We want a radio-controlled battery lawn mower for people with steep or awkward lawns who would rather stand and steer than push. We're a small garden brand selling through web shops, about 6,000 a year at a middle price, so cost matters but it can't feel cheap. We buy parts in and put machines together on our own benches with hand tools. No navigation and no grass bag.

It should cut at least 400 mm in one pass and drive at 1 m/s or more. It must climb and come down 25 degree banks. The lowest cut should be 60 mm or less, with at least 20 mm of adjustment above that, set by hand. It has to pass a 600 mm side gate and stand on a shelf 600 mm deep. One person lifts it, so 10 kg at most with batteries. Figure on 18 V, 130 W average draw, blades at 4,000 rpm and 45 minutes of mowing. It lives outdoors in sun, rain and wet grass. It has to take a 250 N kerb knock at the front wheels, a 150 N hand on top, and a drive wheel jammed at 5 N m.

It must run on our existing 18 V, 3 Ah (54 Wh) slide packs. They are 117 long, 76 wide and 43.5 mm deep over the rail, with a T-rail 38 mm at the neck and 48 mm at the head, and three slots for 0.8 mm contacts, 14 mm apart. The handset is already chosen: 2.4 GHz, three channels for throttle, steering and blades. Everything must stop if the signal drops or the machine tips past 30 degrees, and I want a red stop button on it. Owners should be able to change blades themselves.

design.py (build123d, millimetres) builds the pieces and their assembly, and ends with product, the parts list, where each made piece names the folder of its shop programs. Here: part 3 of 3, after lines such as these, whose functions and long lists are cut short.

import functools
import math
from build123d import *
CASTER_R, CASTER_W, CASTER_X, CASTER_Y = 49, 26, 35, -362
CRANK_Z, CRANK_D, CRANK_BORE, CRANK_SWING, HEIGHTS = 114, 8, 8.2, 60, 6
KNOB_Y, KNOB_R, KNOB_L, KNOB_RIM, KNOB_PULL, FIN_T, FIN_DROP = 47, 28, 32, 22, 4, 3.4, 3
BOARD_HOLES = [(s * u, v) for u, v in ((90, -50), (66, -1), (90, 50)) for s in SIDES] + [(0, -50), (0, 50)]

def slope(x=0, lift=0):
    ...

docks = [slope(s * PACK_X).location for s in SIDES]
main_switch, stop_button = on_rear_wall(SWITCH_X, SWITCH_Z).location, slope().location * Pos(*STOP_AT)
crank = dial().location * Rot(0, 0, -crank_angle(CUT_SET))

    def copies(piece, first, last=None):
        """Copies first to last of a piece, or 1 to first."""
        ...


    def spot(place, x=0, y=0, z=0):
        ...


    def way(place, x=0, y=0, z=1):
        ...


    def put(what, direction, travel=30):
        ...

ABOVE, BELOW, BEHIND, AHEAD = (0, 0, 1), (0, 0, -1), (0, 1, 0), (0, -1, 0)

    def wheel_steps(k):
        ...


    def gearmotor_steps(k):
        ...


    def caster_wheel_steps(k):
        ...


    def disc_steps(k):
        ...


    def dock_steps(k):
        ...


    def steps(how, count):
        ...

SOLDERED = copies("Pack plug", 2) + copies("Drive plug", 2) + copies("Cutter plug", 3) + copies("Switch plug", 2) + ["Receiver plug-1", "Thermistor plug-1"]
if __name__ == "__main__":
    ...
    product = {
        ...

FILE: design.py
        "order": [
            {"put": ["Deck-1"]},
            put(copies("Catch", 2), BELOW, 150), put(copies("Catch screw", 2), BELOW, 150),
            put("Tub-1", ABOVE, 120), put(copies("Tub screw", 4), ABOVE),
            *steps(gearmotor_steps, 2),
            {"group": "board", "steps": [{"put": ["Controller board-1"]}, put(SOLDERED, ABOVE)]},
            put("@board", ABOVE, 120), put(copies("Board screw", len(BOARD_HOLES)), ABOVE, 110),
            put("Receiver-1", ABOVE, 110), put(copies("Receiver screw", 2), ABOVE),
            put("Main switch-1", way(main_switch), 40), put("Panel nut-1", way(main_switch, z=-1), 35),
            {"put": ["Crank washer-1"], "path": [[0, -15, 0], [0, 0, 70]]},
            {"put": ["Height crank-1"], "turn": {"at": spot(crank), "axis": list(AHEAD), "angle": -2 * CRANK_SWING}, "path": [[0, -200, 0], [0, 0, -100]]},
            put(copies("Crank pin", 2), way(crank, 0, 1, 0), 14),
            *[put(copy, BEHIND, 50) for copy in ("Height knob-1", "Knob spring-1", "Knob washer-1", "Knob screw with thread lock-1")],
            {"group": "carrier", "steps": [
                {"put": ["Motor carrier-1"]}, put(copies("Guide insert", 2), BELOW, 40),
                *[put([f"Cutter motor-{n}", f"Cutter motor shaft-{n}"], ABOVE, 60) for n in (1, 2, 3)],
                put(copies("Motor washer", 9), BELOW), put(copies("Motor screw with thread lock", 9), BELOW),
                *[put(copies(piece, 3), BELOW) for piece in ("Cutter hub", "Hub washer", "Hub screw with thread lock")]]},
            {"put": ["@carrier"], "path": [[0, -13, 0], [0, 0, -130]]},
            put(copies("Guide pin with thread lock", 2), ABOVE, 110),
            put(copies("Lead grommet", 3), ABOVE, 15), put(copies("Cable clamp", 3), ABOVE), put(copies("Clamp screw", 3), ABOVE),
            {"group": "cover", "steps": [{"put": ["Cover-1"]}, put("Cover seal-1", BELOW), *steps(dock_steps, 2),
                                         put("Stop button-1", way(stop_button), 40), put("Panel nut-2", way(stop_button, z=-1), 30)]},
            put("@cover", ABOVE, 80), put(copies("Cover screw", 6), BELOW, 150),
            put("Carrying handle-1", ABOVE, 60), put(copies("Handle screw with thread lock", 2), BELOW, 150),
            {"group": "caster", "steps": [
                {"put": ["Caster stem-1"]}, put("Caster arm-1", BELOW), put("Caster axle-1", (1, 0, 0), 70),
                *steps(caster_wheel_steps, 2),
                put("Thrust washer-1", ABOVE, 60),
                {"group": "bracket", "steps": [{"put": ["Caster bracket-1"]}, put("Swivel bush-1", BELOW), put("Swivel bush-2", ABOVE)]},
                put("@bracket", ABOVE, 60), put("Stem clip-1", (-1, 0, 0), 20)]},
            put("@caster", BELOW, 120), put(copies("Bracket screw", 4), BELOW, 110),
            *steps(wheel_steps, 2),
            *steps(disc_steps, 3),
            put(copies("Battery pack", 2), way(docks[0], 0, 1, 0), 80),
        ],
        "show": [
            {"move": {"knob pull": KNOB_PULL}, "seconds": 0.3},
            {"move": {"height crank": -4 * 2 * CRANK_SWING / (HEIGHTS - 1)}, "seconds": 0.8},
            {"move": {"knob pull": 0}, "seconds": 0.2},
            {"move": {"left cutter": 1080, "middle cutter": 1080, "right cutter": 1080, "roll": 500}, "seconds": 2.4, "steady": True},
            {"move": {"left cutter": 1620, "middle cutter": 1620, "right cutter": 1620, "caster swivel": 180, "roll": 440}, "seconds": 1.2, "steady": True},
            {"move": {"left cutter": 2160, "middle cutter": 2160, "right cutter": 2160, "roll": 150}, "seconds": 1.2, "steady": True},
        ],
        "spec": {"grams": 7870, "size": [533, None, None], "volts": 18, "watts": 130, "run_hours": 0.75, "use": "outdoor", "rpm": 4000,
                 "loads": [{"joint": "left wheel", "newton_metres": 5}, {"on": "Caster axle-1", "newtons": 250, "way": list(BEHIND), "at": [0, CASTER_Y, CASTER_R]},
                           {"on": "Cover-1", "newtons": 150, "way": list(BELOW), "at": spot(slope(), 0, -10)}]},
    }
